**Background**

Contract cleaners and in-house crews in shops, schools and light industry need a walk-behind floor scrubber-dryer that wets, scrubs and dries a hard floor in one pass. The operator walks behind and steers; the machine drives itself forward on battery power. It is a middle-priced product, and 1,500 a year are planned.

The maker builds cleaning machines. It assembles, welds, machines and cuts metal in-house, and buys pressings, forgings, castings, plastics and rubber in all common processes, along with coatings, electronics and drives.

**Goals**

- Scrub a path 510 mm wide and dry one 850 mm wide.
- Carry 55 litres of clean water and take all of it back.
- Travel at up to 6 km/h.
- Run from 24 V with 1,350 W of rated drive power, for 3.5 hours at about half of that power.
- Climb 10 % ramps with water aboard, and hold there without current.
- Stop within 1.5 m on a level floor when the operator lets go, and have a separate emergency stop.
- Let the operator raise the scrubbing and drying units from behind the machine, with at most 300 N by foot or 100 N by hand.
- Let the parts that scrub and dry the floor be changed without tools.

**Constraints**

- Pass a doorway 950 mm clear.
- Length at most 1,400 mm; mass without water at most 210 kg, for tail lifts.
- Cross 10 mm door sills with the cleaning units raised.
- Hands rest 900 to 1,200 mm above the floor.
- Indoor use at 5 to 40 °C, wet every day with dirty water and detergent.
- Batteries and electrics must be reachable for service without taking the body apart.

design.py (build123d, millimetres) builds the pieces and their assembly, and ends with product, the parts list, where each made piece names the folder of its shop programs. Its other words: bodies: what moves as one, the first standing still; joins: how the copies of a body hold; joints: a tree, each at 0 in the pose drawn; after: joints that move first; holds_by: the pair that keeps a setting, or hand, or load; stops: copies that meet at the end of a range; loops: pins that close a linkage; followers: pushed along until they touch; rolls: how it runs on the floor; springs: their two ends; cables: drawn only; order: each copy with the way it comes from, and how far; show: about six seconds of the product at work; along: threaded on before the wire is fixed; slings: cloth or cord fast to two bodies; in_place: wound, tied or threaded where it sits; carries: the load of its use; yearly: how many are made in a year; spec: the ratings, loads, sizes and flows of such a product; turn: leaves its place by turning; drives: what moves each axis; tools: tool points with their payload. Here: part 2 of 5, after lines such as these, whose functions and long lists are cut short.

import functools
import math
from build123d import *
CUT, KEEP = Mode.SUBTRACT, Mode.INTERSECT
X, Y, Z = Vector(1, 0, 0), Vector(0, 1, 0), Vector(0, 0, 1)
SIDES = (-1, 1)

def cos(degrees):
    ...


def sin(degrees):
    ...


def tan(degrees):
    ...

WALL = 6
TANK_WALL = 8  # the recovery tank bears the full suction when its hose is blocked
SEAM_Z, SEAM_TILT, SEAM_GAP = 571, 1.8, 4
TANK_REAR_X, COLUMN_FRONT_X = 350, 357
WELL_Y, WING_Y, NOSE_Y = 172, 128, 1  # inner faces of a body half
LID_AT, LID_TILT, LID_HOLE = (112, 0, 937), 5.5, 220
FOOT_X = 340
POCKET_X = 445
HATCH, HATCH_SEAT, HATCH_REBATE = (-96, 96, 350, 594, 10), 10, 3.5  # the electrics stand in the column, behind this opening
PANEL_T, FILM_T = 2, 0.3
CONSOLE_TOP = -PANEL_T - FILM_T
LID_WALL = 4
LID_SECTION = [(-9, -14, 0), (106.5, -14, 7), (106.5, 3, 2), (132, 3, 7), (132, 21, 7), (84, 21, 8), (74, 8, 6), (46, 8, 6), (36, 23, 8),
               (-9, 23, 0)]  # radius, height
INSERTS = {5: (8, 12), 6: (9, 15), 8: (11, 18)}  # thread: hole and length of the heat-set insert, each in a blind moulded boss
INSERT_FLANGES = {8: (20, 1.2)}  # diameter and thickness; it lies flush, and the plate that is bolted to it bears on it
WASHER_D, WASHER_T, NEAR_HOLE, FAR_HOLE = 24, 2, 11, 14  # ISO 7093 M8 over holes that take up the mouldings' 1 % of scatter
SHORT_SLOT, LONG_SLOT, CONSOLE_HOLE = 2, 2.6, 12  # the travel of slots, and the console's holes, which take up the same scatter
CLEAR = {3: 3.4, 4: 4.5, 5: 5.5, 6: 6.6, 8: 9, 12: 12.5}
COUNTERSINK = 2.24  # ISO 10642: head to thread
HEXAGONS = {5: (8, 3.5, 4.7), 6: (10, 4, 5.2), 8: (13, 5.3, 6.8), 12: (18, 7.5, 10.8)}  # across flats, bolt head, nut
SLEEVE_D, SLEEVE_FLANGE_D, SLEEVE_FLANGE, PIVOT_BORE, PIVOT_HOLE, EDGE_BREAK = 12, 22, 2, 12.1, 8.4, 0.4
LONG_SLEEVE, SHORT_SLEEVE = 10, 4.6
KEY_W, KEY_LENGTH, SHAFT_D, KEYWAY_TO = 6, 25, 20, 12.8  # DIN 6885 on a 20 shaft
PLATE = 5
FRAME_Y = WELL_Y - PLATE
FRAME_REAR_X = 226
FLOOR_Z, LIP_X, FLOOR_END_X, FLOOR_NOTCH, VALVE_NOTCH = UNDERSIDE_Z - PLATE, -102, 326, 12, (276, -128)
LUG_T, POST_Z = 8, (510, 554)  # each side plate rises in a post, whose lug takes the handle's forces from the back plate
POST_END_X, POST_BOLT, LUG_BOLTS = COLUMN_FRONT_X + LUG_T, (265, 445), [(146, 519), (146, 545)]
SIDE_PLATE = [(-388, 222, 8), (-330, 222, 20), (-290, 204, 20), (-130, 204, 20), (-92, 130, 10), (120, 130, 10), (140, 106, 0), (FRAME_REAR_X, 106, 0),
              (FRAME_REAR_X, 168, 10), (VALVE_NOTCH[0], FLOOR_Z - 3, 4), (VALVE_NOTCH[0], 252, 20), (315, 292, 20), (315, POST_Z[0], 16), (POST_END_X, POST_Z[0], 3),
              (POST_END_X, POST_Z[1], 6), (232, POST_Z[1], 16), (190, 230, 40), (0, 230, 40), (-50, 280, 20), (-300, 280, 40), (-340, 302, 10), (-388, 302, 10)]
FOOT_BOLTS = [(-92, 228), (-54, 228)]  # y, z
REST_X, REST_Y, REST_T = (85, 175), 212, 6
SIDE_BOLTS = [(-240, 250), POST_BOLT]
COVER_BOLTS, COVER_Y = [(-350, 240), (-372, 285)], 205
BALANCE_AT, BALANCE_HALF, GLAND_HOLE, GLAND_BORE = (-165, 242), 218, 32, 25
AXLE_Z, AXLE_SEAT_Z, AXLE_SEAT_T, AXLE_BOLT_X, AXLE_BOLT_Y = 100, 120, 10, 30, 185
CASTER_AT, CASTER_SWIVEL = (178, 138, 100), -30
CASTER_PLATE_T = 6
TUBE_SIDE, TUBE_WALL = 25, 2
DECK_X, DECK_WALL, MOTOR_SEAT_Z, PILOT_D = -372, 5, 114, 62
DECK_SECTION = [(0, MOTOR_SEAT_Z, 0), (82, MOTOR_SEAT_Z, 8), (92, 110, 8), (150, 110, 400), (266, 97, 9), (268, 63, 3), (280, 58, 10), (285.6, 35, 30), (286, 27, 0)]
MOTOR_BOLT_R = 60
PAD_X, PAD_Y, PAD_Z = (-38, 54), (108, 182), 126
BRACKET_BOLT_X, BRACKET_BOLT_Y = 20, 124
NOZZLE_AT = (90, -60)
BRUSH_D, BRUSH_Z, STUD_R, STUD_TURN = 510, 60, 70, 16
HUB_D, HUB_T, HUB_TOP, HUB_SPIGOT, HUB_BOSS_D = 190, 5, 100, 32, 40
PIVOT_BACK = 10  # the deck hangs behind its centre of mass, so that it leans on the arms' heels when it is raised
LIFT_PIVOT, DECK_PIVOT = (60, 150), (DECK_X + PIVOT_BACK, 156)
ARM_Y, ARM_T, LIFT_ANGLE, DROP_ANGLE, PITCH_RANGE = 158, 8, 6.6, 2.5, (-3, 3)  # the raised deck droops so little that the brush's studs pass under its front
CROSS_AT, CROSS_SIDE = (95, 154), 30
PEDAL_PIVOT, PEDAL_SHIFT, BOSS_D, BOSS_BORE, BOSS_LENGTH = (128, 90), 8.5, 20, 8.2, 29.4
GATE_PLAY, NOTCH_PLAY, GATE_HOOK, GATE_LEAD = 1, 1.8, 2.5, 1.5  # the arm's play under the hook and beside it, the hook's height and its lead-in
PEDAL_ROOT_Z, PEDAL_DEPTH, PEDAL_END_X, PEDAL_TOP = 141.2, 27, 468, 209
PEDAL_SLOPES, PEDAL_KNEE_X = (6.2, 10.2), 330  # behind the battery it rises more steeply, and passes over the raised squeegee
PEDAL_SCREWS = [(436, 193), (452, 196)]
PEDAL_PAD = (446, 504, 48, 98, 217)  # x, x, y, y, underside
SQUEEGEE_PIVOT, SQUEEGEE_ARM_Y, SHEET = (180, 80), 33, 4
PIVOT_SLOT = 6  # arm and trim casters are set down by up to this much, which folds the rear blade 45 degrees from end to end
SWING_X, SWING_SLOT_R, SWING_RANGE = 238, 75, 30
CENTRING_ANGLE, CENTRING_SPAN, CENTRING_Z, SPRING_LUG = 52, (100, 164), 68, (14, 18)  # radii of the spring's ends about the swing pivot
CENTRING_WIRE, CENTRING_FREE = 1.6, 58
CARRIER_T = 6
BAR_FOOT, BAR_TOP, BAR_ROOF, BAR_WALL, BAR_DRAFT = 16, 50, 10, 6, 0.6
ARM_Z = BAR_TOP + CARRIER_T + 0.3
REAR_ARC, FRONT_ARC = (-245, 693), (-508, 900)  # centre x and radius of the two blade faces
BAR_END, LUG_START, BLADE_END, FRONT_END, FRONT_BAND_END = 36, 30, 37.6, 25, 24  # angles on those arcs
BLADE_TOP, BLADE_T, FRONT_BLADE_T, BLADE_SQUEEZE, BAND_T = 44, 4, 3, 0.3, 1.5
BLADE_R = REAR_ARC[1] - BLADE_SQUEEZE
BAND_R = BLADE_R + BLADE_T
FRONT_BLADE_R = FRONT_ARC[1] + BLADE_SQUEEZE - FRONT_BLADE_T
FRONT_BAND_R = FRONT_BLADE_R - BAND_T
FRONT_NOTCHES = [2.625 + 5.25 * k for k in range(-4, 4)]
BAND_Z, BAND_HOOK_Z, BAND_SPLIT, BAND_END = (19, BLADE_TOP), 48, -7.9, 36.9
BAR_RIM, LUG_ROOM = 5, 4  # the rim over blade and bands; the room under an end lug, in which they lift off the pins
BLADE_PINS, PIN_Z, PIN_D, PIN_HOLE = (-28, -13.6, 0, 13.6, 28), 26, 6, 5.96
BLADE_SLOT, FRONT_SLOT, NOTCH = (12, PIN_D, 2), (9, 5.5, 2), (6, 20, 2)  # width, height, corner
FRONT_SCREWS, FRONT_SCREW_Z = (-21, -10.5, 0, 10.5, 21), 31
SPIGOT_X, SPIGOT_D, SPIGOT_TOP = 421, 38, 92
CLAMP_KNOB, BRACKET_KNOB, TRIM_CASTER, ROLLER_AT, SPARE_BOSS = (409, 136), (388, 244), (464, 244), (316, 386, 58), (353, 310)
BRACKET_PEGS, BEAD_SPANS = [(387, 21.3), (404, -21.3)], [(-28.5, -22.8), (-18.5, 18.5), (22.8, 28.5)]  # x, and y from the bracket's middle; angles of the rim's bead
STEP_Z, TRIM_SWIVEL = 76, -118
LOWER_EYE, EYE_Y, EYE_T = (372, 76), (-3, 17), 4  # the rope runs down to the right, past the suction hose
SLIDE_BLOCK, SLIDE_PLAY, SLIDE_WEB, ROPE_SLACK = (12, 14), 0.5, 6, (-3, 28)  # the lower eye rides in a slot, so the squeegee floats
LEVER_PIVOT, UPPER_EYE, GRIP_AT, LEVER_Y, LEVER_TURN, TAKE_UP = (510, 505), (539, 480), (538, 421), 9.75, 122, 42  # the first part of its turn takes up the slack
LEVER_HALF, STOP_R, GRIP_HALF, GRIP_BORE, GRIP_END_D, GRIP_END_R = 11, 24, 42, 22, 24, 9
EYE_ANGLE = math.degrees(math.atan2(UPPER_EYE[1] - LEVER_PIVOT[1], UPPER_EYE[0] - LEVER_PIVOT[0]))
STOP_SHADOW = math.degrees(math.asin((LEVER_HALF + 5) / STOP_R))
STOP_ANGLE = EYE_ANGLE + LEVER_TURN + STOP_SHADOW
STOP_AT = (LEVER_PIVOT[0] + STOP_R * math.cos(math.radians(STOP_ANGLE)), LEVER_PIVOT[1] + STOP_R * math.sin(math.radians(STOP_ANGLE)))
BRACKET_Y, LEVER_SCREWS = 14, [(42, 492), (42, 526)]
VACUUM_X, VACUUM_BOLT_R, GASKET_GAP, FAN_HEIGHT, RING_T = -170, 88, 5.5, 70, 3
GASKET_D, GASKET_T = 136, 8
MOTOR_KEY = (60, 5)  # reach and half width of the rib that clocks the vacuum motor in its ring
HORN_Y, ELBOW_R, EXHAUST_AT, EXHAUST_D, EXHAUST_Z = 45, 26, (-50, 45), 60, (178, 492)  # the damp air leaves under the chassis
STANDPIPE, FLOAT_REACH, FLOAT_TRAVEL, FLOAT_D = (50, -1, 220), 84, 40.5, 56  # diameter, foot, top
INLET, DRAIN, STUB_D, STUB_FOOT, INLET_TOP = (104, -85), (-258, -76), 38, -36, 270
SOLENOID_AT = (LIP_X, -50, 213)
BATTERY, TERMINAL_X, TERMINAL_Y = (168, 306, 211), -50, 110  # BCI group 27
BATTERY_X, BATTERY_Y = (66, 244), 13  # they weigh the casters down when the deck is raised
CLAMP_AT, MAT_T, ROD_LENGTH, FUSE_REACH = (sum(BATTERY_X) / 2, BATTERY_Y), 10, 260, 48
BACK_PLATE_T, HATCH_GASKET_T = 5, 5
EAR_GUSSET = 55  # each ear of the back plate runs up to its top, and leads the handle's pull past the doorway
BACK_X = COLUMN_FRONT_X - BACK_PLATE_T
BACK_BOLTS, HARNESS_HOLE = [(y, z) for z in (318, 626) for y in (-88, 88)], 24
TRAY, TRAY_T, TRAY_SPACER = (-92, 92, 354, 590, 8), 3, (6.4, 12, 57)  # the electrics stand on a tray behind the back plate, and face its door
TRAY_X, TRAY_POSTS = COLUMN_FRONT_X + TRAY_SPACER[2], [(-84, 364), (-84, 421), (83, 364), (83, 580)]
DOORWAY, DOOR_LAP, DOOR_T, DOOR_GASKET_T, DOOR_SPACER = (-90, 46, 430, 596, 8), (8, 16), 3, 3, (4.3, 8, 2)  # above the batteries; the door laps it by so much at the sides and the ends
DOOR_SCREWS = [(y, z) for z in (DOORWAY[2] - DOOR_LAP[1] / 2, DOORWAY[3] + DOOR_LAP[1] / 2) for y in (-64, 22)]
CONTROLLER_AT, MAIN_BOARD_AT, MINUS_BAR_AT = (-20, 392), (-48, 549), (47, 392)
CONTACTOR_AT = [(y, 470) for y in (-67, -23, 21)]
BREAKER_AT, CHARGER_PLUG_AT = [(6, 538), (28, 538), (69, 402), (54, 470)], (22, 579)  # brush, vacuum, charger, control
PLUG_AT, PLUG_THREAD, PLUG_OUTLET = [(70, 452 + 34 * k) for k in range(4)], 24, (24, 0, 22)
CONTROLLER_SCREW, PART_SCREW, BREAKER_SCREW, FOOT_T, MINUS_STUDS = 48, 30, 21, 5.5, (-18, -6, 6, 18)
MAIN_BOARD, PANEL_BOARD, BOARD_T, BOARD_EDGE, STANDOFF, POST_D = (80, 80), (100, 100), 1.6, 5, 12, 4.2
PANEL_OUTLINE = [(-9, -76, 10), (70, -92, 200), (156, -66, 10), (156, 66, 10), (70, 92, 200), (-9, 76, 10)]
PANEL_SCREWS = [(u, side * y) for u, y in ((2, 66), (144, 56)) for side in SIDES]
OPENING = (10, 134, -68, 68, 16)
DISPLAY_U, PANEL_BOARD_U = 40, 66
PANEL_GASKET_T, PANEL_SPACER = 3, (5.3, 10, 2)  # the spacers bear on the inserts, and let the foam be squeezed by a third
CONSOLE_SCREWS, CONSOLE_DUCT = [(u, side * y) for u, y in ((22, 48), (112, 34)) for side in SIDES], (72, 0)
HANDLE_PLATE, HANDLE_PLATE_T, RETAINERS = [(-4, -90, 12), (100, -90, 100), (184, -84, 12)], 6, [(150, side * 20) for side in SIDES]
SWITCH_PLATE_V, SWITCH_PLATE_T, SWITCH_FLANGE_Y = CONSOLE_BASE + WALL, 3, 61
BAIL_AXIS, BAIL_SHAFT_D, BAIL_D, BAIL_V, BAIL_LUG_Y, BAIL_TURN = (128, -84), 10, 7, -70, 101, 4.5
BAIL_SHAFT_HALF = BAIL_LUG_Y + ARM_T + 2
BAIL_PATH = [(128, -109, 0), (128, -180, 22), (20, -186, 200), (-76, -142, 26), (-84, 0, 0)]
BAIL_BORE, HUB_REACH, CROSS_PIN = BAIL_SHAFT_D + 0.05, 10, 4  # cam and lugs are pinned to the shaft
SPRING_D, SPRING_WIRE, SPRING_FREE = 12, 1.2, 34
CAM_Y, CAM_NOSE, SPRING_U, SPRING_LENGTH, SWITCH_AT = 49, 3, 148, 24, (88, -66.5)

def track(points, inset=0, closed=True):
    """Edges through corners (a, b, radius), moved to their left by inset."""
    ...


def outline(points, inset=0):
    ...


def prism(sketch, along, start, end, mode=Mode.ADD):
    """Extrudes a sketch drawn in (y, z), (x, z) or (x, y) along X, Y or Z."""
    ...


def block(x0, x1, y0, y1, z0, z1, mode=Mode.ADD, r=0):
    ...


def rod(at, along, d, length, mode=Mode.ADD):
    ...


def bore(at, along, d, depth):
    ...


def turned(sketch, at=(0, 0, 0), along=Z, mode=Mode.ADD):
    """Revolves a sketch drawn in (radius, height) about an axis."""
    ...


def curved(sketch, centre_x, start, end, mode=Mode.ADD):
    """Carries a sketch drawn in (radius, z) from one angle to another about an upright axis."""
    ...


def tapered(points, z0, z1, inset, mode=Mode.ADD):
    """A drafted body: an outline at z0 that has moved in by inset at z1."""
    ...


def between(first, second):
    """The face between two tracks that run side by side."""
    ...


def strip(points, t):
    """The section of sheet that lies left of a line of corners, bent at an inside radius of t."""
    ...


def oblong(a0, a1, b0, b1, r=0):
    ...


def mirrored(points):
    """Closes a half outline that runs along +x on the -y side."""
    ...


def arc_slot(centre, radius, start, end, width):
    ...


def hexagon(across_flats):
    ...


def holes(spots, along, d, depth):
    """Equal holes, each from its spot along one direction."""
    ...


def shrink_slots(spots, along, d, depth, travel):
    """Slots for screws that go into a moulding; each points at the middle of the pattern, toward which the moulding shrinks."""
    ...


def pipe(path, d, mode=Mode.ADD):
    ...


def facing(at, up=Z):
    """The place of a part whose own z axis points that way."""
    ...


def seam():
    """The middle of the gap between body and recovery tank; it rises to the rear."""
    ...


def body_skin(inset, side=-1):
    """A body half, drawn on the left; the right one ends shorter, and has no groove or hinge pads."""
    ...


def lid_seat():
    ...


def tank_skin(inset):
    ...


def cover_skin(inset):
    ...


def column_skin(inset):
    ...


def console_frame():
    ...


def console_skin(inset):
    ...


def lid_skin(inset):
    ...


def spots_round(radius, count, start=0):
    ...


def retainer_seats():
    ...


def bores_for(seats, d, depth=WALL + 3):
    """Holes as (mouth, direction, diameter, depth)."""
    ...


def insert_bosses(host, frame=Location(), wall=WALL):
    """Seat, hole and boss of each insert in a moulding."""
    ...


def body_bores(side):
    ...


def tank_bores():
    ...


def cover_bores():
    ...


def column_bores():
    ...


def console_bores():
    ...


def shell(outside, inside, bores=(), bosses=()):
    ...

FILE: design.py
def make_right_body():
    with BuildPart() as part:
        shell(body_skin(0, 1), body_skin(WALL, 1), body_bores(1), insert_bosses("Right body"))
    return part.part


def level_tank(inset):
    """The tank's skin in the seam's frame, where its underside is level."""
    return seam().inverse() * tank_skin(inset)


def lid_opening():
    return Plane(seam()).to_local_coords(lid_seat().offset(-TANK_WALL / 2).origin)


def make_recovery_tank():
    with BuildPart() as part:
        shell(level_tank(0), level_tank(TANK_WALL), tank_bores(), insert_bosses("Recovery tank", seam(), TANK_WALL))
        bore(lid_opening() + Z * 12, -Z, LID_HOLE, 24)
    return part.part


def make_front_cover():
    with BuildPart() as part:
        shell(cover_skin(0), cover_skin(WALL), cover_bores(), insert_bosses("Front cover"))
    return part.part


def make_column():
    with BuildPart() as part:
        shell(column_skin(0), column_skin(WALL), column_bores(), insert_bosses("Column"))
        prism(oblong(*HATCH), X, BACK_X, COLUMN_FRONT_X + HATCH_REBATE + WALL + 1, CUT)
        for seat in retainer_seats():
            r = 5 * COUNTERSINK / 2
            turned([(0, -r), (r + 0.5, 0.5), (0, 0.5)], seat.position, Plane(seat).z_dir, CUT)
    return part.part


def make_console():
    with BuildPart() as part:
        shell(console_skin(0), console_skin(WALL), console_bores(), insert_bosses("Console", console_frame()))
        prism(oblong(*OPENING), Z, CONSOLE_TOP - WALL - 1, 0, CUT)
    return part.part


def lid_bores():
    return bores_for([facing((0, 0, LID_SECTION[-1][1]))], 3, LID_WALL + 2)  # the mould's vent


def make_lid():
    with BuildPart() as part:
        shell(lid_skin(0), lid_skin(LID_WALL), lid_bores())
    return part.part


# ------------------------------------------------------------------ chassis

def make_side_plate():
    with BuildPart() as part:
        prism(SIDE_PLATE, Y, 0, PLATE)
        for spots, d in (([LIFT_PIVOT], PIVOT_HOLE), (SIDE_BOLTS, FAR_HOLE), ([BALANCE_AT], 44)):
            holes([(x, 0, z) for x, z in spots], Y, d, PLATE)
        shrink_slots([(x, 0, z) for x, z in COVER_BOLTS], Y, CLEAR[6], PLATE, SHORT_SLOT)
    return part.part


def make_post_lug():
    """About the middle of its height."""
    half = (POST_Z[1] - POST_Z[0]) / 2
    with BuildPart() as part:
        prism([(WING_Y + 4, -half, 6), (FRAME_Y, -half), (FRAME_Y, half), (WING_Y + 4, half, 6)], X, COLUMN_FRONT_X, POST_END_X)
        holes([(COLUMN_FRONT_X, y, z - POST_Z[0] - half) for y, z in LUG_BOLTS], X, 8, LUG_T)
    return part.part


def solenoid_screws():
    return [(SOLENOID_AT[0], SOLENOID_AT[1] + side * 22, SOLENOID_AT[2]) for side in SIDES]


def floor_notch():
    """The pedal arm rises into it as the deck drops, and stops on its front edge."""
    slope = PEDAL_SLOPES[0] + DROP_ANGLE
    above_pivot = (pedal_edge(LIFT_PIVOT[0], True) - LIFT_PIVOT[1]) * cos(PEDAL_SLOPES[0]) / cos(slope)
    x, y = LIFT_PIVOT[0] + (FLOOR_Z - LIFT_PIVOT[1] - above_pivot) / tan(slope), PEDAL_PIVOT[1]
    return [(FLOOR_END_X, y - FLOOR_NOTCH, 3), (x, y - FLOOR_NOTCH, 3), (x, y + FLOOR_NOTCH, 3), (FLOOR_END_X, y + FLOOR_NOTCH, 3)]


def make_floor():
    front, end, (valve_x, valve_y) = LIP_X - 8, FLOOR_END_X, VALVE_NOTCH
    with BuildPart() as part:
        prism(strip([(LIP_X, 228), (LIP_X, FLOOR_Z), (FOOT_X, FLOOR_Z), (FOOT_X, 250)], PLATE), Y, -FRAME_Y, FRAME_Y)
        prism([(front, -FRAME_Y), (valve_x, -FRAME_Y, 3), (valve_x, valve_y, 6), (FOOT_X + 4, valve_y), (FOOT_X + 4, -28), (end, -28, 3), *floor_notch(),
               (end, FRAME_Y, 8), (front, FRAME_Y)], Z, 0, 300, KEEP)
        shrink_slots([(FOOT_X, y, z) for y, z in FOOT_BOLTS], -X, CLEAR[8], PLATE, SHORT_SLOT)
        holes(solenoid_screws(), X, 4, PLATE)
        bore((*CLAMP_AT, FLOOR_Z), Z, 8, PLATE)
        bore((*EXHAUST_AT, FLOOR_Z), Z, EXHAUST_D + 0.4, PLATE)
        bore((*PEDAL_PIVOT, FLOOR_Z), Z, 26, PLATE)  # for the pedal's bolt and its socket
    return part.part


def make_exhaust_pipe():
    return plain_tube(EXHAUST_D, TUBE_WALL, *EXHAUST_Z)


def make_axle_seat():
    with BuildPart() as part:
        block(-44, 44, -22, 14, 0, AXLE_SEAT_T, r=4)
        holes([(side * AXLE_BOLT_X, 0, 0) for side in SIDES], Z, 8, AXLE_SEAT_T)
    return part.part


def make_tank_rest():
    half = (REST_X[1] - REST_X[0]) / 2
    with BuildPart() as part:
        prism([(-half - 30, WELL_Y), (half + 30, WELL_Y), (half + 20, REST_Y + 24, 14), (-half - 20, REST_Y + 24, 14)], Z, -REST_T, 0)
        holes([(side * half, REST_Y, 0) for side in SIDES], -Z, NEAR_HOLE, REST_T)
    return part.part


def make_caster_plate():
    with BuildPart() as part:
        block(140, FRAME_REAR_X, -182, 182, 0, CASTER_PLATE_T, r=4)
        holes([(CASTER_AT[0], side * CASTER_AT[1], 0) for side in SIDES], Z, CLEAR[12], CASTER_PLATE_T)
    return part.part


def square_tube(side, half_length):
    """Lies along y, with a vent for welding."""
    half = side / 2
    prism(oblong(-half, half, -half, half, 2 * TUBE_WALL), Y, -half_length, half_length)
    prism(outline(oblong(-half, half, -half, half, 2 * TUBE_WALL), TUBE_WALL), Y, -half_length, half_length, CUT)
    bore((-half, 0, 0), X, 4, TUBE_WALL)


def make_rear_tube():
    with BuildPart() as part:
        square_tube(TUBE_SIDE, FRAME_Y)
    return part.part


def pedal_edge(x, top=False):
    """The height of the pedal arm's lower or upper edge."""
    front, rear = PEDAL_SLOPES
    return PEDAL_ROOT_Z + (x - PEDAL_PIVOT[0] - BOSS_D / 2) * tan(front) + max(x - PEDAL_KNEE_X, 0) * (tan(rear) - tan(front)) + top * PEDAL_DEPTH / cos(front)


def make_pedal_gate():
    """The trodden pedal is pushed to the left and rises behind a hook, which holds the deck up until the pedal is trodden again."""
    back, y, slope = FRAME_REAR_X + PLATE, PEDAL_PIVOT[1], PEDAL_SLOPES[0]
    low = LIFT_PIVOT[1] + (pedal_edge(LIFT_PIVOT[0]) - LIFT_PIVOT[1]) * cos(slope) + (back - LIFT_PIVOT[0]) * tan(slope - LIFT_ANGLE)
    flank = lambda side, x: y + side * ARM_T / 2 / cos(PEDAL_SHIFT) - (x - PEDAL_PIVOT[0]) * tan(PEDAL_SHIFT)
    left, right, notch, hook = y - ARM_T / 2 - GATE_PLAY, y + ARM_T / 2, flank(-1, back) - 0.1, flank(1, FRAME_REAR_X) + NOTCH_PLAY
    tip = low + PEDAL_DEPTH + GATE_PLAY + 0.2  # shifted, the arm rolls and rises a little
    with BuildPart() as part:
        prism(oblong(60, 110, CASTER_AT[2] + CASTER_PLATE_T + 4, FLOOR_Z), X, FRAME_REAR_X, back)
        prism([(notch, low), (right, low), (right, FLOOR_Z), (left, FLOOR_Z), (left, tip + GATE_LEAD), (left - GATE_LEAD, tip), (hook + 0.5, tip), (hook, tip + 0.5),
               (hook, tip + GATE_HOOK), (notch, tip + GATE_HOOK)], X, FRAME_REAR_X, back, CUT)
    return part.part


def make_squeegee_lug():
    top = CASTER_AT[2] - SQUEEGEE_PIVOT[1]
    with BuildPart() as part:
        prism([(-14, -16, 11), (14, -16, 11), (24, top), (-24, top)], Y, 0, ARM_T)
        bore((0, 0, 0), Y, PIVOT_BORE, ARM_T)
    return part.part


def pivot_sleeve(length):
    """A bolt clamps it to one link, and the other link turns on it."""
    with BuildPart() as part:
        rod((0, 0, 0), Z, SLEEVE_D, length)
        rod((0, 0, length), Z, SLEEVE_FLANGE_D, SLEEVE_FLANGE)
        chamfer([part.edges().filter_by(GeomType.CIRCLE).sort_by(Axis.Z)[k] for k in (0, -1)], EDGE_BREAK)
        bore((0, 0, 0), Z, PIVOT_HOLE, length + SLEEVE_FLANGE)
    return part.part


def make_long_sleeve():
    return pivot_sleeve(LONG_SLEEVE)


def make_short_sleeve():
    return pivot_sleeve(SHORT_SLEEVE)


# ------------------------------------------------------------------ deck lift and pedal

def make_lift_arm():
    """Two heels under its front end meet the deck's pad and limit the pitch."""
    x, z = DECK_PIVOT
    heels = [(x + reach, z - (z - PAD_Z + reach * sin(angle)) / cos(angle)) for reach, angle in ((-20, PITCH_RANGE[1]), (25, PITCH_RANGE[0]))]
    with BuildPart() as part:
        prism([*heels, (x + 32, z - 16.5, 4), (30, 137, 30), (70, 134, 30), (116, 134, 5), (116, 174, 5), (70, 174, 20), (30, 166.5, 30), (x - 20, z + 16.3, 16)], Y, 0,
              ARM_T)
        holes([(a, 0, b) for a, b in (LIFT_PIVOT, DECK_PIVOT)], Y, PIVOT_BORE, ARM_T)
    return part.part


def make_cross_tube():
    with BuildPart() as part:
        square_tube(CROSS_SIDE, ARM_Y)
    return part.part


def make_pedal_lug():
    with BuildPart() as part:
        prism([(-44, -20, 3), (-18, -20, 6), (11, -11, 9), (11, 11, 9), (-18, 20, 6), (-44, 20, 3)], Z, 0, PLATE)
        bore((0, 0, 0), Z, PIVOT_HOLE, PLATE)
    return part.part


def make_pedal_boss():
    with BuildPart() as part:
        rod((0, 0, -BOSS_LENGTH / 2), Z, BOSS_D, BOSS_LENGTH)
        chamfer(part.edges().filter_by(GeomType.CIRCLE), EDGE_BREAK)
        bore((0, 0, -BOSS_LENGTH / 2), Z, BOSS_BORE, BOSS_LENGTH)
    return part.part


def make_pedal_arm():
    root, knee, heel = PEDAL_PIVOT[0] + BOSS_D / 2, PEDAL_KNEE_X, PEDAL_END_X - 8
    shoulder = knee + (PEDAL_TOP - pedal_edge(knee, True)) / tan(PEDAL_SLOPES[1])
    with BuildPart() as part:
        prism([(root, pedal_edge(root)), (knee, pedal_edge(knee), 100), (heel, pedal_edge(heel), 4), (PEDAL_END_X + 4, PEDAL_TOP, 3), (shoulder, PEDAL_TOP, 40),
               (knee, pedal_edge(knee, True), 100), (root, pedal_edge(root, True))], Y, -ARM_T / 2, ARM_T / 2)
        holes([(x, -ARM_T / 2, z) for x, z in PEDAL_SCREWS], Y, CLEAR[5], ARM_T)
    return part.part


def make_pedal_bracket():
    x0, x1, y0, y1, top = PEDAL_PAD
    with BuildPart() as part:
        prism(strip([(y1, 170), (y1, top), (y0 + 2, top)], SHEET), X, 420, x1)
        prism([(426, 181, 3), (466, 187, 4), (x1 - 8, 206), (x1 - 8, top + 1), (x0 + 4, top + 1), (x0 + 4, 205, 2), (426, 204, 3)], Y, 0, 100, KEEP)
        holes([(x, y1, z) for x, z in PEDAL_SCREWS], -Y, CLEAR[5], SHEET)
    return part.part


def make_pedal_pad():
    x0, x1, y0, y1, _ = PEDAL_PAD
    with BuildPart() as part:
        tapered(oblong(0, x1 - x0, 0, y1 - y0, 5), 0, 7, 0.3)
        for a in range(4):
            for b in range(3):
                tapered(oblong(3 + a * 14, 13 + a * 14, 4 + b * 15, 16 + b * 15, 2), 7, 9.5, 0.5)
    return part.part


# ------------------------------------------------------------------ deck

def deck_pad(side, inset):
    y0, y1 = sorted(side * y for y in PAD_Y)
    top = track(oblong(*PAD_X, y0, y1, 7), inset).translate(Z * (PAD_Z - inset))
    foot = track(oblong(*PAD_X, y0, y1, 7), inset - 2).translate(Z * 95)
    return Solid.make_loft([foot, top], ruled=True)


def deck_skin(inset):
    line = track(DECK_SECTION, -inset, closed=False)
    rim = Vector((line @ 1).X, DECK_SECTION[-1][1])
    foot = Vector(0, rim.Y)
    with BuildPart() as part:
        turned(Face(Wire([*line.edges()[:-1], Edge.make_line(line.edges()[-1] @ 0, rim), Edge.make_line(rim, foot), Edge.make_line(foot, line @ 0)])))
        add([deck_pad(side, inset) for side in SIDES])
    return part.part


def deck_casting(stock=0):
    """About the brush's axis; stock is left on the motor seat for milling."""
    with BuildPart() as part:
        shell(deck_skin(0), deck_skin(DECK_WALL))
        if stock:
            turned([(0, MOTOR_SEAT_Z - 1), (80, MOTOR_SEAT_Z - 1), (80, MOTOR_SEAT_Z), (79, MOTOR_SEAT_Z + stock), (0, MOTOR_SEAT_Z + stock)])
    return part.part


def bracket_bolts():
    return [(PIVOT_BACK + a * BRACKET_BOLT_X, b * BRACKET_BOLT_Y) for b in SIDES for a in SIDES]


def make_deck():
    with BuildPart() as part:
        add(deck_casting())
        bore((0, 0, MOTOR_SEAT_Z), -Z, PILOT_D, DECK_WALL + 1)
        holes([(x, y, PAD_Z) for x, y in spots_round(MOTOR_BOLT_R, 4, 45) + bracket_bolts()], -Z, CLEAR[8], 20)
        bore((*NOZZLE_AT, PAD_Z), -Z, 12, 30)
    return part.part


def make_deck_bracket():
    face, (_, z) = ARM_Y - 1, DECK_PIVOT
    with BuildPart() as part:
        prism(strip([(PAD_Y[0] + 3, PAD_Z), (face, PAD_Z), (face, z + 16)], PLATE), X, -32, 32)
        prism([(-32, PAD_Z - 1), (32, PAD_Z - 1), (32, z - 14), (13, z + 16, 8), (-13, z + 16, 8), (-32, z - 14)], Y, 0, 200, KEEP)
        holes([(side * BRACKET_BOLT_X, BRACKET_BOLT_Y, PAD_Z) for side in SIDES], Z, CLEAR[8], PLATE)
        bore((0, face, z), -Y, PIVOT_HOLE, PLATE)
    return part.part


def make_hub_plate():
    """Three keyholes take the brush's studs, and tighten the way that it runs."""
    with BuildPart() as part:
        rod((0, 0, 0), Z, HUB_D, HUB_T)
        bore((0, 0, 0), Z, HUB_SPIGOT + 0.3, HUB_T)
        for turn in range(0, 360, 120):
            prism(arc_slot((0, 0), STUD_R, turn, turn + STUD_TURN, 10.2), Z, 0, HUB_T, CUT)
        holes([(x, y, 0) for x, y in spots_round(STUD_R, 3, STUD_TURN)], Z, 20, HUB_T)
    return part.part


def keyed_bore(z0, z1):
    bore((0, 0, z0), Z, SHAFT_D, z1 - z0)
    block(0, KEYWAY_TO, -KEY_W / 2, KEY_W / 2, z0, z1, CUT)


def make_hub_boss():
    top = HUB_TOP - BRUSH_Z
    with BuildPart() as part:
        turned([(0, 0), (HUB_SPIGOT / 2 - 0.5, 0), (HUB_SPIGOT / 2, 0.5), (HUB_SPIGOT / 2, HUB_T), (HUB_BOSS_D / 2, HUB_T), (HUB_BOSS_D / 2, top - 1),
                (HUB_BOSS_D / 2 - 1, top), (0, top)])
        keyed_bore(0, top)
    return part.part


# ------------------------------------------------------------------ squeegee

def on_arc(arc, angle, radius, z=0):
    return Vector(arc[0] + radius * cos(angle), radius * sin(angle), z)


def arc_seat(arc, angle, radius, z, way=1):
    """x runs along the arc, z out of it (way 1) or into it (way -1)."""
    return Plane(on_arc(arc, angle, radius, z), x_dir=(-sin(angle), cos(angle), 0), z_dir=(way * cos(angle), way * sin(angle), 0)).location


def make_squeegee_arm():
    y, top, lug = SQUEEGEE_ARM_Y, ARM_Z + SHEET, LOWER_EYE[0]
    with BuildPart() as part:
        prism(strip([(-y, 98), (-y, ARM_Z), (y, ARM_Z), (y, 98)], SHEET), X, 166, 280)
        prism([(166, 50), (280, 50), (280, 79, 4), (228, 79, 30), (190, 96, 10), (166, 96, 12)], Y, -y, y, KEEP)
        prism([(280, -22), (286, -22), (286, -54, 12), (324, -54, 22), (345, -4, 20), (lug + 14, 22, 8), (lug + 14, 46, 5), (336, 46, 20), (312, 88, 10), (286, 88, 10),
               (286, 22), (280, 22)],
              Z, ARM_Z, top)
        (x, z), r = SQUEEGEE_PIVOT, PIVOT_HOLE / 2
        prism(oblong(x - r, x + r, z - r, z + PIVOT_SLOT + r, r), Y, -y, y, CUT)
        bore((SWING_X, 0, ARM_Z), Z, PIVOT_BORE, SHEET)
        overrun = math.degrees(0.2 / SWING_SLOT_R)
        prism(arc_slot((SWING_X, 0), SWING_SLOT_R, overrun - SWING_RANGE, SWING_RANGE - overrun, SLEEVE_D + 0.4), Z, ARM_Z, top, CUT)
    return part.part

def make_cable_lug():
    """About the rope's eye. The lever lifts the arm only once the block has reached the top of the slot."""
    foot, half, reach = ARM_Z + SHEET - LOWER_EYE[1], (SLIDE_BLOCK[0] + SLIDE_PLAY) / 2, SLIDE_BLOCK[1] / 2
    side, top = half + SLIDE_WEB, ROPE_SLACK[1] + reach + SLIDE_WEB
    with BuildPart() as part:
        prism([(-side - 6, foot), (side, foot), (side, top, 8), (-side, top, 8), (-side, 0, 20)], Y, 0, SHEET)
        prism(oblong(-half, half, ROPE_SLACK[0] - reach, ROPE_SLACK[1] + reach, 1), Y, 0, SHEET, CUT)
    return part.part


def make_slide_block():
    """It is thicker than the lug, and the eye's bolt clamps it between two washers."""
    half, reach = (size / 2 for size in SLIDE_BLOCK)
    with BuildPart() as part:
        prism(oblong(-half, half, -reach, reach, 1.5), Y, 0, PLATE)
        bore((0, 0, 0), Y, CLEAR[6], PLATE)
    return part.part


def make_spring_lug():
    """The centring spring hooks into one on the arm and one on the carrier."""
    length, height = SPRING_LUG
    with BuildPart() as part:
        prism([(0, 0), (length, 0), (length, height, 6), (0, height, 1)], Y, -SHEET / 2, SHEET / 2)
        bore((6, -SHEET / 2, 10), Y, 5, SHEET)
    return part.part


def make_centring_spring():
    return plain_tube(SPRING_D, CENTRING_WIRE, 0, CENTRING_SPAN[1] - CENTRING_SPAN[0])


def make_carrier():
    """The knobs clamp in slots that are open to the rear, so that the bar pulls out if it strikes something."""
    x, y = CLAMP_KNOB
    with BuildPart() as part:
        prism(mirrored([(SWING_X - 18, -18, 15), (335, -32, 40), (370, -y - 24, 14), (x + 23, -y - 24, 8), (x + 23, 24 - y, 8), (396, -104, 10), (386, -40, 30)]), Z, 0,
              CARRIER_T)
        prism([(335, 20), (380, 100), (380, y + 24), (372, y + 24), (332, y + 14, 10), (328, 110, 20)], Z, 0, CARRIER_T)  # for the spring's lug
        for side in SIDES:
            prism([(x - 4.3, side * y - 4.3, 4.3), (x + 30, side * y - 4.3), (x + 30, side * y + 4.3), (x - 4.3, side * y + 4.3, 4.3)], Z, 0, CARRIER_T, CUT)
        holes([(SWING_X, 0, 0), (SWING_X + SWING_SLOT_R, 0, 0)], Z, PIVOT_HOLE, CARRIER_T)
    return part.part


def bar_hollows():
    """The suction channel, the spigot's bore, and the rebate for blade and bands under the rim and the end lugs."""
    (rear_x, rear), (front_x, front) = REAR_ARC, FRONT_ARC
    low, roof = BAR_FOOT - 2, BAR_TOP - BAR_ROOF
    outer, top = BAND_R + BAND_T + LUG_ROOM, BLADE_TOP + 0.5
    with BuildPart() as part:
        curved([(600, low), (rear - BAR_WALL, low), (rear - BAR_WALL - 0.9, roof, 3), (600, roof)], rear_x, -34, 34)
        curved([(front + BAR_WALL, low), (1000, low), (1000, roof), (front + BAR_WALL + 0.9, roof, 3)], front_x, -26, 26, KEEP)
        prism([(-336, low), (336, low), (332, roof + 1), (-332, roof + 1)], X, 0, 600, KEEP)
        turned([(0, roof - 1), (15.5, roof - 1), (14.5, SPIGOT_TOP + 1), (0, SPIGOT_TOP + 1)], (SPIGOT_X, 0, 0))
        curved([(rear - BAR_DRAFT, low), (outer + BAR_DRAFT, low), (outer, top), (rear, top)], rear_x, -BAR_END - 1, BAR_END + 1)
    return part.part


def bar_casting():
    (rear_x, rear), (front_x, front) = REAR_ARC, FRONT_ARC
    low, lean = BAR_FOOT - 2, BAR_DRAFT / (BAR_TOP - BAR_FOOT)
    with BuildPart() as part:
        curved([(600, BAR_FOOT), (rear + BAR_RIM + BAR_DRAFT, BAR_FOOT), (rear + BAR_RIM, BAR_TOP, 1.5), (600, BAR_TOP)], rear_x, -LUG_START - 3, LUG_START + 3)
        for side in SIDES:
            corners = [(LUG_START - 1.5, rear - 14, 0), (LUG_START + 0.5, rear + 15, 20), (BAR_END, rear + 28, 14), (BAR_END, rear - 40, 0), (LUG_START - 1.5, rear - 40, 0)]
            plan = [(*tuple(on_arc(REAR_ARC, side * angle, radius))[:2], r) for angle, radius, r in corners]
            tapered(plan[::side], BAR_FOOT, BAR_TOP, BAR_DRAFT)
        curved([(800, low), (front - 2 * lean, low), (front + BAR_DRAFT + 2 * lean, BAR_TOP + 2), (800, BAR_TOP + 2)], front_x, -30, 30, CUT)
        turned([(0, BAR_TOP - 1), (25, BAR_TOP - 1), (25, BAR_TOP), (22, 57.5), (SPIGOT_D / 2, 57.5), (SPIGOT_D / 2 - 0.6, SPIGOT_TOP, 1.5), (0, SPIGOT_TOP)],
               (SPIGOT_X, 0, 0))
        for side in SIDES:
            turned([(0, BAR_TOP - 1), (8.5, BAR_TOP - 1), (8, ROLLER_AT[2] - 0.2), (0, ROLLER_AT[2] - 0.2)], (ROLLER_AT[0], side * ROLLER_AT[1], 0))
            turned([(0, BAR_TOP - 1), (8.5, BAR_TOP - 1), (7.5, BAR_TOP + 4, 1), (0, BAR_TOP + 4)], (SPARE_BOSS[0], side * SPARE_BOSS[1], 0))
            tapered(oblong(365.5, 370.3, side * BRACKET_KNOB[1] - 16, side * BRACKET_KNOB[1] + 16, 1.5), BAR_TOP - 1, BAR_TOP + 6, 0.3)
            for x, y in BRACKET_PEGS:
                turned([(0, BAR_TOP - 1), (3, BAR_TOP - 1), (2.7, BAR_TOP + 4, 1.5), (0, BAR_TOP + 4)], (x, side * (BRACKET_KNOB[1] + y), 0))
        for span in BEAD_SPANS:
            curved([(rear + 1.3, BAR_TOP - 1), (rear + 4.3, BAR_TOP - 1), (rear + 4, BAR_TOP + 1, 1), (rear + 1.6, BAR_TOP + 1, 1)], rear_x, *span)
        add(bar_hollows(), mode=CUT)
    return part.part


def bar_bores():
    """Tapped for the knobs, studs and front band; the last five are reamed for the blade's pins."""
    tops = lambda spot, z: [Pos(spot[0], side * spot[1], z) for side in SIDES]
    return (bores_for(tops(CLAMP_KNOB, BAR_TOP) + tops(BRACKET_KNOB, BAR_TOP), 8, BAR_ROOF + 1) + bores_for(tops(ROLLER_AT, ROLLER_AT[2]), 8, 44)
            + bores_for(tops(SPARE_BOSS, BAR_TOP + 4), 5, 8)
            + bores_for([arc_seat(FRONT_ARC, a, FRONT_ARC[1], FRONT_SCREW_Z, -1) for a in FRONT_SCREWS], 5, BAR_WALL + 3)
            + bores_for([arc_seat(REAR_ARC, a, REAR_ARC[1], PIN_Z) for a in BLADE_PINS], PIN_HOLE, BAR_WALL + 2))


def make_squeegee_bar():
    with BuildPart() as part:
        add(bar_casting())
        for hole in bar_bores():
            bore(*hole)
        for side in SIDES:
            turned([(0, -11.4), (2.1, -10.1), (2.1, 0), (0, 0)], (SPARE_BOSS[0], side * SPARE_BOSS[1], BAR_TOP + 4), mode=CUT)
    return part.part


def window(arc, angle, radius, z, width, height, r):
    """A slot through a curved strip."""
    extrude(Plane(arc_seat(arc, angle, radius, z)) * outline(oblong(-width / 2, width / 2, -height / 2, height / 2, r)), amount=8, both=True, mode=CUT)


def make_rear_blade():
    with BuildPart() as part:
        curved(oblong(BLADE_R, BAND_R, 0, BLADE_TOP), REAR_ARC[0], -BLADE_END, BLADE_END)
        for angle in BLADE_PINS:
            window(REAR_ARC, angle, BLADE_R, PIN_Z, *BLADE_SLOT)
    return part.part


def make_front_blade():
    with BuildPart() as part:
        curved(oblong(FRONT_BLADE_R, FRONT_BLADE_R + FRONT_BLADE_T, 0, BLADE_TOP), FRONT_ARC[0], -FRONT_END, FRONT_END)
        for angle in FRONT_SCREWS:
            window(FRONT_ARC, angle, FRONT_BLADE_R, FRONT_SCREW_Z, *FRONT_SLOT)
        for angle in FRONT_NOTCHES:  # they let the water in
            window(FRONT_ARC, angle, FRONT_BLADE_R, 0, *NOTCH)
    return part.part


def make_front_band():
    with BuildPart() as part:
        curved(oblong(FRONT_BAND_R, FRONT_BLADE_R, FRONT_SCREW_Z - 11, FRONT_SCREW_Z + 11), FRONT_ARC[0], -FRONT_BAND_END, FRONT_BAND_END)
        for angle in FRONT_SCREWS:
            window(FRONT_ARC, angle, FRONT_BAND_R, FRONT_SCREW_Z, 7, CLEAR[5], 2.5)
    return part.part


def band_span(side):
    return sorted((side * BAND_END, BAND_SPLIT + side * 0.25))


def rear_band(side):
    start, end = band_span(side)
    with BuildPart() as part:
        curved(oblong(BAND_R, BAND_R + BAND_T, *BAND_Z), REAR_ARC[0], start, end)
        hook = sorted((side * (BAR_END + 0.06), side * BAND_END))  # behind the bar's end lug
        curved(oblong(BAND_R, BAND_R + BAND_T, BAND_Z[1], BAND_HOOK_Z), REAR_ARC[0], *hook)
        for angle in BLADE_PINS:
            if start < angle < end:
                window(REAR_ARC, angle, BAND_R, PIN_Z, 26, 6.4, 1.5)
    return part.part


def make_left_band():
    return rear_band(-1)


def make_right_band():
    return rear_band(1)


def make_caster_bracket():
    end = TRIM_CASTER[0] + 19
    with BuildPart() as part:
        prism(strip([(370.4, BAR_TOP), (422, BAR_TOP), (422, STEP_Z), (end, STEP_Z)], SHEET), Y, -18, 18)
        prism([(360, -18), (end, -18, 16), (end, 18, 16), (360, 18)], Z, 0, 100, KEEP)
        bore((BRACKET_KNOB[0], 0, BAR_TOP), Z, CLEAR[8], SHEET)
        bore((TRIM_CASTER[0], 0, STEP_Z), Z, 8, SHEET)
    return part.part


# ------------------------------------------------------------------ squeegee lever

def make_lever():
    """Its tail meets the stop screw when the cable is slack, its arm when the squeegee is up and the eye is past centre."""
    tail_angle = STOP_ANGLE + STOP_SHADOW
    tail = (LEVER_PIVOT[0] + 26 * cos(tail_angle), LEVER_PIVOT[1] + 26 * sin(tail_angle))
    knee = (UPPER_EYE[0] + 4 * cos(EYE_ANGLE), UPPER_EYE[1] + 4 * sin(EYE_ANGLE))
    line = [tail, (*LEVER_PIVOT, LEVER_HALF + 2), (*knee, 22), GRIP_AT]
    with BuildPart() as part:
        prism(between(track(line, LEVER_HALF, closed=False), track(line, -LEVER_HALF, closed=False)), Y, 0, SHEET)
        rod((GRIP_AT[0], 0, GRIP_AT[1]), Y, 2 * LEVER_HALF, SHEET)
        for (x, z), d in ((LEVER_PIVOT, PIVOT_BORE), (UPPER_EYE, CLEAR[6]), (GRIP_AT, PIVOT_HOLE)):
            bore((x, 0, z), Y, d, SHEET)
    return part.part


def make_lever_bracket():
    with BuildPart() as part:
        prism(strip([(POCKET_X, 55), (POCKET_X, BRACKET_Y), (526, BRACKET_Y)], SHEET), Z, 470, 550)
        prism([(POCKET_X - 1, 478), (480, 478, 20), (524, 488, 10), (524, 522, 10), (502, 540, 10), (POCKET_X - 1, 540)], Y, 0, 60, KEEP)
        shrink_slots([(POCKET_X, y, z) for y, z in LEVER_SCREWS], X, CLEAR[6], SHEET, SHORT_SLOT)
        for (x, z), d in ((LEVER_PIVOT, PIVOT_HOLE), (STOP_AT, CLEAR[6])):
            bore((x, BRACKET_Y, z), Y, d, SHEET)
    return part.part


def make_grip():
    """Two of these screw onto one stud, one on each side of the lever."""
    with BuildPart() as part:
        r = GRIP_END_D / 2
        turned([(0, GRIP_BORE + 4), (3.4, GRIP_BORE + 2), (3.4, GRIP_BORE), (4, GRIP_BORE), (4, 0), (r - 0.5, 0), (r, 0.5), (r, GRIP_HALF, GRIP_END_R), (0, GRIP_HALF)])
    return part.part


# ------------------------------------------------------------------ recovery tank's fittings

def plain_tube(d, wall, z0, z1):
    with BuildPart() as part:
        turned(oblong(d / 2 - wall, d / 2, z0, z1))
    return part.part


def make_standpipe():
    return plain_tube(STANDPIPE[0], 3, *STANDPIPE[1:])


def make_inlet_pipe():
    return plain_tube(STUB_D, 3, STUB_FOOT, INLET_TOP)


def make_drain_stub():
    return plain_tube(STUB_D, 3, STUB_FOOT, SEAM_GAP / 2 + TANK_WALL)


def make_hose_coupling():
    return plain_tube(STUB_D, 3, -30, 30)


def make_balance_pipe():
    """It meets either flank before it can leave the other gland."""
    return plain_tube(GLAND_BORE, 2.5, -BALANCE_HALF, BALANCE_HALF)


def make_vacuum_gasket():
    with BuildPart() as part:
        turned(oblong(STANDPIPE[0] / 2, GASKET_D / 2, -GASKET_T, 0))
    return part.part


def make_clamp_ring():
    with BuildPart() as part:
        corners = [(r * cos(a + b), r * sin(a + b), radius) for a in (60, 180, 300)
                   for r, b, radius in ((VACUUM_BOLT_R + 14, -6, 8), (VACUUM_BOLT_R + 14, 6, 8), (76, 60, 70))]
        prism(corners, Z, 0, RING_T)
        bore((0, 0, 0), Z, 104, RING_T)
        block(-MOTOR_KEY[0] - 0.5, -40, -MOTOR_KEY[1] - 0.2, MOTOR_KEY[1] + 0.2, 0, RING_T, CUT)
        shrink_slots([(x, y, 0) for x, y in spots_round(VACUUM_BOLT_R, 3, 180)], Z, CLEAR[6], RING_T, LONG_SLOT)
    return part.part


# ------------------------------------------------------------------ electrics and console

def board_holes(size):
    return [(a * (size[0] / 2 - BOARD_EDGE), b * (size[1] / 2 - BOARD_EDGE)) for a in SIDES for b in SIDES]


def tray_part(y, z):
    """The place of a part on the tray: x to the left, y up, z toward the door."""
    return Plane((TRAY_X, y, z), x_dir=-Y, z_dir=-X).location


def tray_screws():
    lying = [(CONTROLLER_AT, CONTROLLER_SCREW), (CHARGER_PLUG_AT, BREAKER_SCREW)]
    standing = [(at, PART_SCREW) for at in (*CONTACTOR_AT, MINUS_BAR_AT)] + [(at, BREAKER_SCREW) for at in BREAKER_AT]
    return ([tray_part(y + side * reach, z) for (y, z), reach in lying for side in SIDES]
            + [tray_part(y, z + side * reach) for (y, z), reach in standing for side in SIDES])


def lug_bolts():
    return [(side * y, z) for side in SIDES for y, z in LUG_BOLTS]


def main_board_posts():
    return [tray_part(*MAIN_BOARD_AT) * Pos(a, b, -TRAY_T) for a, b in board_holes(MAIN_BOARD)]


def make_back_plate():
    """It closes the column, carries the tray and the sockets, and ties the column to the chassis' posts."""
    (low, high), ear = (z + side * 14 for side, z in zip(SIDES, (BACK_BOLTS[0][1], BACK_BOLTS[-1][1]))), FRAME_Y - 4
    right = [(108, low, 8), (108, POST_Z[0] - 4, 12), (ear, POST_Z[0] - 4, 8), (ear, POST_Z[1] + 4, 8), (108, POST_Z[1] + 4 + EAR_GUSSET, 12), (108, high, 8)]
    with BuildPart() as part:
        prism(right + [(-y, z, r) for y, z, r in right[::-1]], X, BACK_X, COLUMN_FRONT_X)
        prism(oblong(*DOORWAY), X, BACK_X, COLUMN_FRONT_X, CUT)
        for spots, d in ((BACK_BOLTS, FAR_HOLE), (lug_bolts(), NEAR_HOLE), (PLUG_AT, PLUG_THREAD + 0.4), (TRAY_POSTS, 6), (DOOR_SCREWS, 4)):
            holes([(BACK_X, y, z) for y, z in spots], X, d, BACK_PLATE_T)
    return part.part


def make_tray():
    with BuildPart() as part:
        prism(oblong(*TRAY), X, TRAY_X, TRAY_X + TRAY_T)
        holes([(TRAY_X, y, z) for y, z in TRAY_POSTS], X, CLEAR[6], TRAY_T)
        holes([seat.position for seat in tray_screws()], X, 4, TRAY_T)
        holes([seat.position for seat in main_board_posts()], -X, POST_D, TRAY_T)
    return part.part


def door_outline():
    (y0, y1, z0, z1, r), (beside, above) = DOORWAY, DOOR_LAP
    return oblong(y0 - beside, y1 + beside, z0 - above, z1 + above, r + beside)


def make_door():
    """With the tank tilted and this off, plugs, contactors, breakers and board are reached over the batteries."""
    with BuildPart() as part:
        prism(door_outline(), Z, 0, DOOR_T)
        holes([(y, z, 0) for y, z in DOOR_SCREWS], Z, CLEAR[4], DOOR_T)
    return part.part


def make_door_gasket():
    with BuildPart() as part:
        prism(door_outline(), Z, 0, DOOR_GASKET_T)
        prism(oblong(*DOORWAY), Z, 0, DOOR_GASKET_T, CUT)
        holes([(y, z, 0) for y, z in DOOR_SCREWS], Z, DOOR_SPACER[1] + 0.5, DOOR_GASKET_T)
    return part.part


def make_hatch_gasket():
    with BuildPart() as part:
        prism(outline(oblong(*HATCH), -HATCH_SEAT), Z, 0, HATCH_GASKET_T)
        prism(oblong(*HATCH), Z, 0, HATCH_GASKET_T, CUT)
    return part.part


def make_battery_clamp():
    with BuildPart() as part:
        block(-80, 80, -18, 18, 0, SHEET, r=6)
        bore((0, 0, 0), Z, CLEAR[8], SHEET)
    return part.part


def mat_outline():
    front, (left, right), (valve_x, valve_y) = BATTERY_X[0] - BATTERY[0] / 2, (BATTERY_Y + side * BATTERY[1] / 2 for side in SIDES), VALVE_NOTCH
    return [(front, left, 8), (valve_x, left, 4), (valve_x, valve_y, 4), (FLOOR_END_X, valve_y, 8), *floor_notch(), (FLOOR_END_X, right, 8), (front, right, 8)]


def make_battery_mat():
    with BuildPart() as part:
        prism(mat_outline(), Z, 0, MAT_T)
        bore((*CLAMP_AT, 0), Z, 12, MAT_T)
    return part.part


def bare_board(size):
    with BuildPart() as part:
        block(-size[0] / 2, size[0] / 2, -size[1] / 2, size[1] / 2, 0, BOARD_T)
        holes([(x, y, 0) for x, y in board_holes(size)], Z, 3.2, BOARD_T)
    return part.part


def make_main_board():
    return bare_board(MAIN_BOARD)


def make_panel_board():
    return bare_board(PANEL_BOARD)


def panel_posts():
    return [(PANEL_BOARD_U + u, y) for u, y in board_holes(PANEL_BOARD)]


def make_panel_plate():
    with BuildPart() as part:
        prism(PANEL_OUTLINE, Z, 0, PANEL_T)
        block(DISPLAY_U - 12, DISPLAY_U + 12, -22, 22, 0, PANEL_T, CUT, r=1)
        block(90, 93, -13, 13, 0, PANEL_T, CUT, r=1)  # for the keypad's tail
        shrink_slots([(u, y, 0) for u, y in PANEL_SCREWS], Z, CLEAR[5], PANEL_T, LONG_SLOT)
        holes([(u, y, 0) for u, y in panel_posts()], Z, POST_D, PANEL_T)
    return part.part


def make_panel_gasket():
    with BuildPart() as part:
        prism(PANEL_OUTLINE, Z, 0, PANEL_GASKET_T)
        prism(oblong(*OPENING), Z, 0, PANEL_GASKET_T, CUT)
        holes([(u, y, 0) for u, y in PANEL_SCREWS], Z, PANEL_SPACER[1] + 0.5, PANEL_GASKET_T)
    return part.part


def make_handle_plate():
    """It lies under the column's top, out to the walls, and takes the console's screws: the handle bears on the column's edges, not on its skin."""
    t = HANDLE_PLATE_T
    with BuildPart() as part:
        prism(mirrored(HANDLE_PLATE), Z, -t, 0)
        for spots, d in ((CONSOLE_SCREWS, 6), (RETAINERS, 5), ([CONSOLE_DUCT], HARNESS_HOLE + 10)):
            holes([(u, y, 0) for u, y in spots], -Z, d, t)
    return part.part


def switch_screws():
    return [(SWITCH_AT[0] + side * 11, SWITCH_AT[1] + side * 5) for side in SIDES]


def make_switch_plate():
    """It backs the console's screws, and carries the bail's switch and spring."""
    v, t, y = SWITCH_PLATE_V, SWITCH_PLATE_T, SWITCH_FLANGE_Y + SWITCH_PLATE_T
    with BuildPart() as part:
        prism(strip([(40, v), (y, v), (y, -56)], t), X, 68, 108)
        prism([(0, -60, 12), (156, -60, 12), (156, 62, 6), (112, 62, 3), (112, 54), (64, 54), (64, 60), (0, 60, 12)], Z, v, v + t)
        holes([(a, b, v) for a, b in CONSOLE_SCREWS], Z, CLEAR[6], t)
        bore((*CONSOLE_DUCT, v), Z, HARNESS_HOLE + 10, t)
        bore((SPRING_U, CAM_Y + ARM_T / 2, v), Z, PIN_HOLE, t)
        holes([(a, y, b) for a, b in switch_screws()], -Y, 3, t)
    return part.part


def make_bail_cam():
    """Released, its heel stands on the switch plate; its tail holds the spring, and its nose presses the switch."""
    floor, reach = SWITCH_PLATE_V + SWITCH_PLATE_T - BAIL_AXIS[1], SPRING_U - BAIL_AXIS[0]
    seat = floor + SPRING_LENGTH
    with BuildPart() as part:
        prism([(-46, floor + 3, 2), (-44, floor), (-38, floor), (-33, -6, 3), (-16, -6, 6), (-8, -HUB_REACH, 5), (10, -HUB_REACH, 5), (10, seat, 2), (reach - 2, seat),
               (reach - 2, seat - 5, 1), (reach + 2, seat - 5, 1), (reach + 2, seat),
               (reach + 9, seat, 1), (reach + 9, seat + 7, 3), (9, seat + 7, 3), (5, HUB_REACH, 1), (-12, HUB_REACH, 4), (-20, CAM_NOSE, 4),
               (-46, CAM_NOSE, 2)], Y, 0, ARM_T)
        bore((0, 0, 0), Y, BAIL_BORE, ARM_T)
        bore((0, ARM_T / 2, -HUB_REACH), Z, CROSS_PIN, 2 * HUB_REACH)
    return part.part


def make_bail_lug():
    with BuildPart() as part:
        prism(oblong(-HUB_REACH, HUB_REACH, -HUB_REACH, BAIL_V - BAIL_AXIS[1] + 7, 3), Y, -ARM_T / 2, ARM_T / 2)
        bore((0, -ARM_T / 2, 0), Y, BAIL_BORE, ARM_T)
        bore((-HUB_REACH, 0, 0), X, CROSS_PIN, 2 * HUB_REACH)
    return part.part


def shaft_holes():
    """Mouth and direction of the bail shaft's cross holes: one for each lug, and one square to them for the cam."""
    r = BAIL_SHAFT_D / 2
    return [(Vector(r, 0, side * (BAIL_LUG_Y + ARM_T / 2)), -X) for side in SIDES] + [(Vector(0, r, -CAM_Y - ARM_T / 2), -Y)]


def make_bail_shaft():
    half, r = BAIL_SHAFT_HALF, BAIL_SHAFT_D / 2
    with BuildPart() as part:
        turned([(0, -half), (r - 0.5, -half), (r, 0.5 - half), (r, half - 0.5), (r - 0.5, half), (0, half)])
        for mouth, along in shaft_holes():
            bore(mouth, along, CROSS_PIN, BAIL_SHAFT_D)
    return part.part


def make_bail_spring():
    return plain_tube(SPRING_D, SPRING_WIRE, 0, SPRING_LENGTH)


def bail_line():
    return BAIL_PATH[:-1] + [(*BAIL_PATH[-1][:2], 500)] + [(u, -y, r) for u, y, r in BAIL_PATH[-2::-1]]


def make_bail():
    with BuildPart() as part:
        pipe(track(bail_line(), closed=False), BAIL_D)
    return part.part


# ------------------------------------------------------------------ standard parts

def shank(d, length):
    tip = min(0.6, 0.12 * d)
    turned([(0, -length), (d / 2 - tip, -length), (d / 2, tip - length), (d / 2, 0), (0, 0)])


def hex_body(across_flats, height, z=0):
    edge, r = 0.06 * across_flats, across_flats / 2
    with BuildPart() as body:
        prism(hexagon(across_flats), Z, z, z + height)
        turned([(0, z), (r, z), (1.16 * r, z + edge), (1.16 * r, z + height - edge), (r, z + height), (0, z + height)], mode=KEEP)
    add(body.part)


def hex_socket(across_flats, top, depth):
    prism(hexagon(across_flats), Z, top - depth, top + 1, CUT)


def make_hex_bolt(d, length):
    with BuildPart() as part:
        shank(d, length)
        hex_body(*HEXAGONS[d][:2])
    return part.part


def make_button_screw(d, length):
    r, height = {4: 3.8, 5: 4.75, 6: 5.25}[d], 0.55 * d
    with BuildPart() as part:
        shank(d, length)
        turned([(0, 0), (r, 0), (r, 0.15 * height), (0.8 * r, 0.7 * height, 0.4 * d), (0.4 * r, height), (0, height)])
        hex_socket(0.6 * d, height, 0.3 * d)
    return part.part


def make_cap_screw(d, length):
    with BuildPart() as part:
        shank(d, length)
        turned([(0, 0), ({3: 2.75, 6: 5}[d], 0), ({3: 2.75, 6: 5}[d], d, 0.1 * d), (0, d)])
        hex_socket(d / 1.2, d, 0.55 * d)
    return part.part


def make_countersunk_screw(d, length):
    r = d * COUNTERSINK / 2
    with BuildPart() as part:
        shank(d, length)
        turned([(0, d / 2 - r), (d / 2, d / 2 - r), (r, 0), (0, 0)])
        hex_socket(d - 2, 0, 0.4 * d)
    return part.part


def make_cross_pin():
    r, length = CROSS_PIN / 2, 2 * HUB_REACH
    with BuildPart() as part:
        turned([(r - 0.9, -length), (r - 0.3, -length), (r, 1 - length), (r, -1), (r - 0.3, 0), (r - 0.9, 0)])
    return part.part


def make_thumb_screw():
    """M5 x 12; its collar bears on the front band."""
    with BuildPart() as part:
        shank(5, 12)
        turned([(0, 0), (4.7, 0), (5, 0.3), (5, 7.5), (9.5, 7.5), (10, 8), (10, 11), (9.5, 11.5), (0, 11.5)])
    return part.part


def make_stud(length):
    with BuildPart() as part:
        shank(8, length)
    return part.part


def make_nut(d, lock=False, thin=False):
    across_flats, height = HEXAGONS[d][0], d / 2 if thin else HEXAGONS[d][2]
    with BuildPart() as part:
        hex_body(across_flats, height)
        if lock:
            turned([(0, height), (0.47 * across_flats, height), (0.47 * across_flats, height + 0.3 * d, 0.1 * d), (0, height + 0.3 * d)])
        bore((0, 0, 0), Z, d, 2 * height)
    return part.part


def make_dome_nut():
    with BuildPart() as part:
        hex_body(13, 6.4)
        turned([(0, 6.4), (6.15, 6.4), (6.15, 16, 6), (0, 16)])
        bore((0, 0, 0), Z, 8, 9.6)
    return part.part


def make_wing_nut():
    with BuildPart() as part:
        turned([(0, 0), (8, 0), (6.4, 10.4), (0, 10.4)])
        prism([(-6, 3), (6, 3), (20, 14, 3), (20, 20.8, 3), (13, 20.8, 2), (5, 10.4), (-5, 10.4), (-13, 20.8, 2), (-20, 20.8, 3), (-20, 14, 3)], Y, -1.6, 1.6)
        bore((0, 0, 0), Z, 8, 11)
    return part.part


def make_insert(thread):
    d, length = INSERTS[thread]
    mouth = 1.25 if thread == 5 else 0.4
    with BuildPart() as part:
        turned([(thread / 2, -length), (d / 2 - 0.5, -length), (d / 2, 0.5 - length), (d / 2, 0), (thread / 2 + mouth, 0), (thread / 2, -mouth)])
        if thread in INSERT_FLANGES:
            flange_d, flange_t = INSERT_FLANGES[thread]
            turned(oblong(d / 2 - 0.5, flange_d / 2, -flange_t, 0))
    return part.part


def make_panel_nut(d, across_flats):
    with BuildPart() as part:
        hex_body(across_flats, 5)
        bore((0, 0, 0), Z, d, 5)
    return part.part


def make_ring(bore_d, d, height):
    with BuildPart() as part:
        turned(oblong(bore_d / 2, d / 2, 0, height))
    return part.part


def make_dowel(d, length):
    with BuildPart() as part:
        turned([(0, 0), (d / 2 - 0.6, 0), (d / 2, 0.6), (d / 2, length - 0.6), (d / 2 - 0.6, length), (0, length)])
    return part.part


def key_shape(mode=Mode.ADD, z=0):
    prism(oblong(-KEY_W / 2, KEY_W / 2, z - KEY_LENGTH / 2, z + KEY_LENGTH / 2, KEY_W / 2), X, 6.5, 6.5 + KEY_W, mode)


def make_key():
    with BuildPart() as part:
        key_shape()
    return part.part
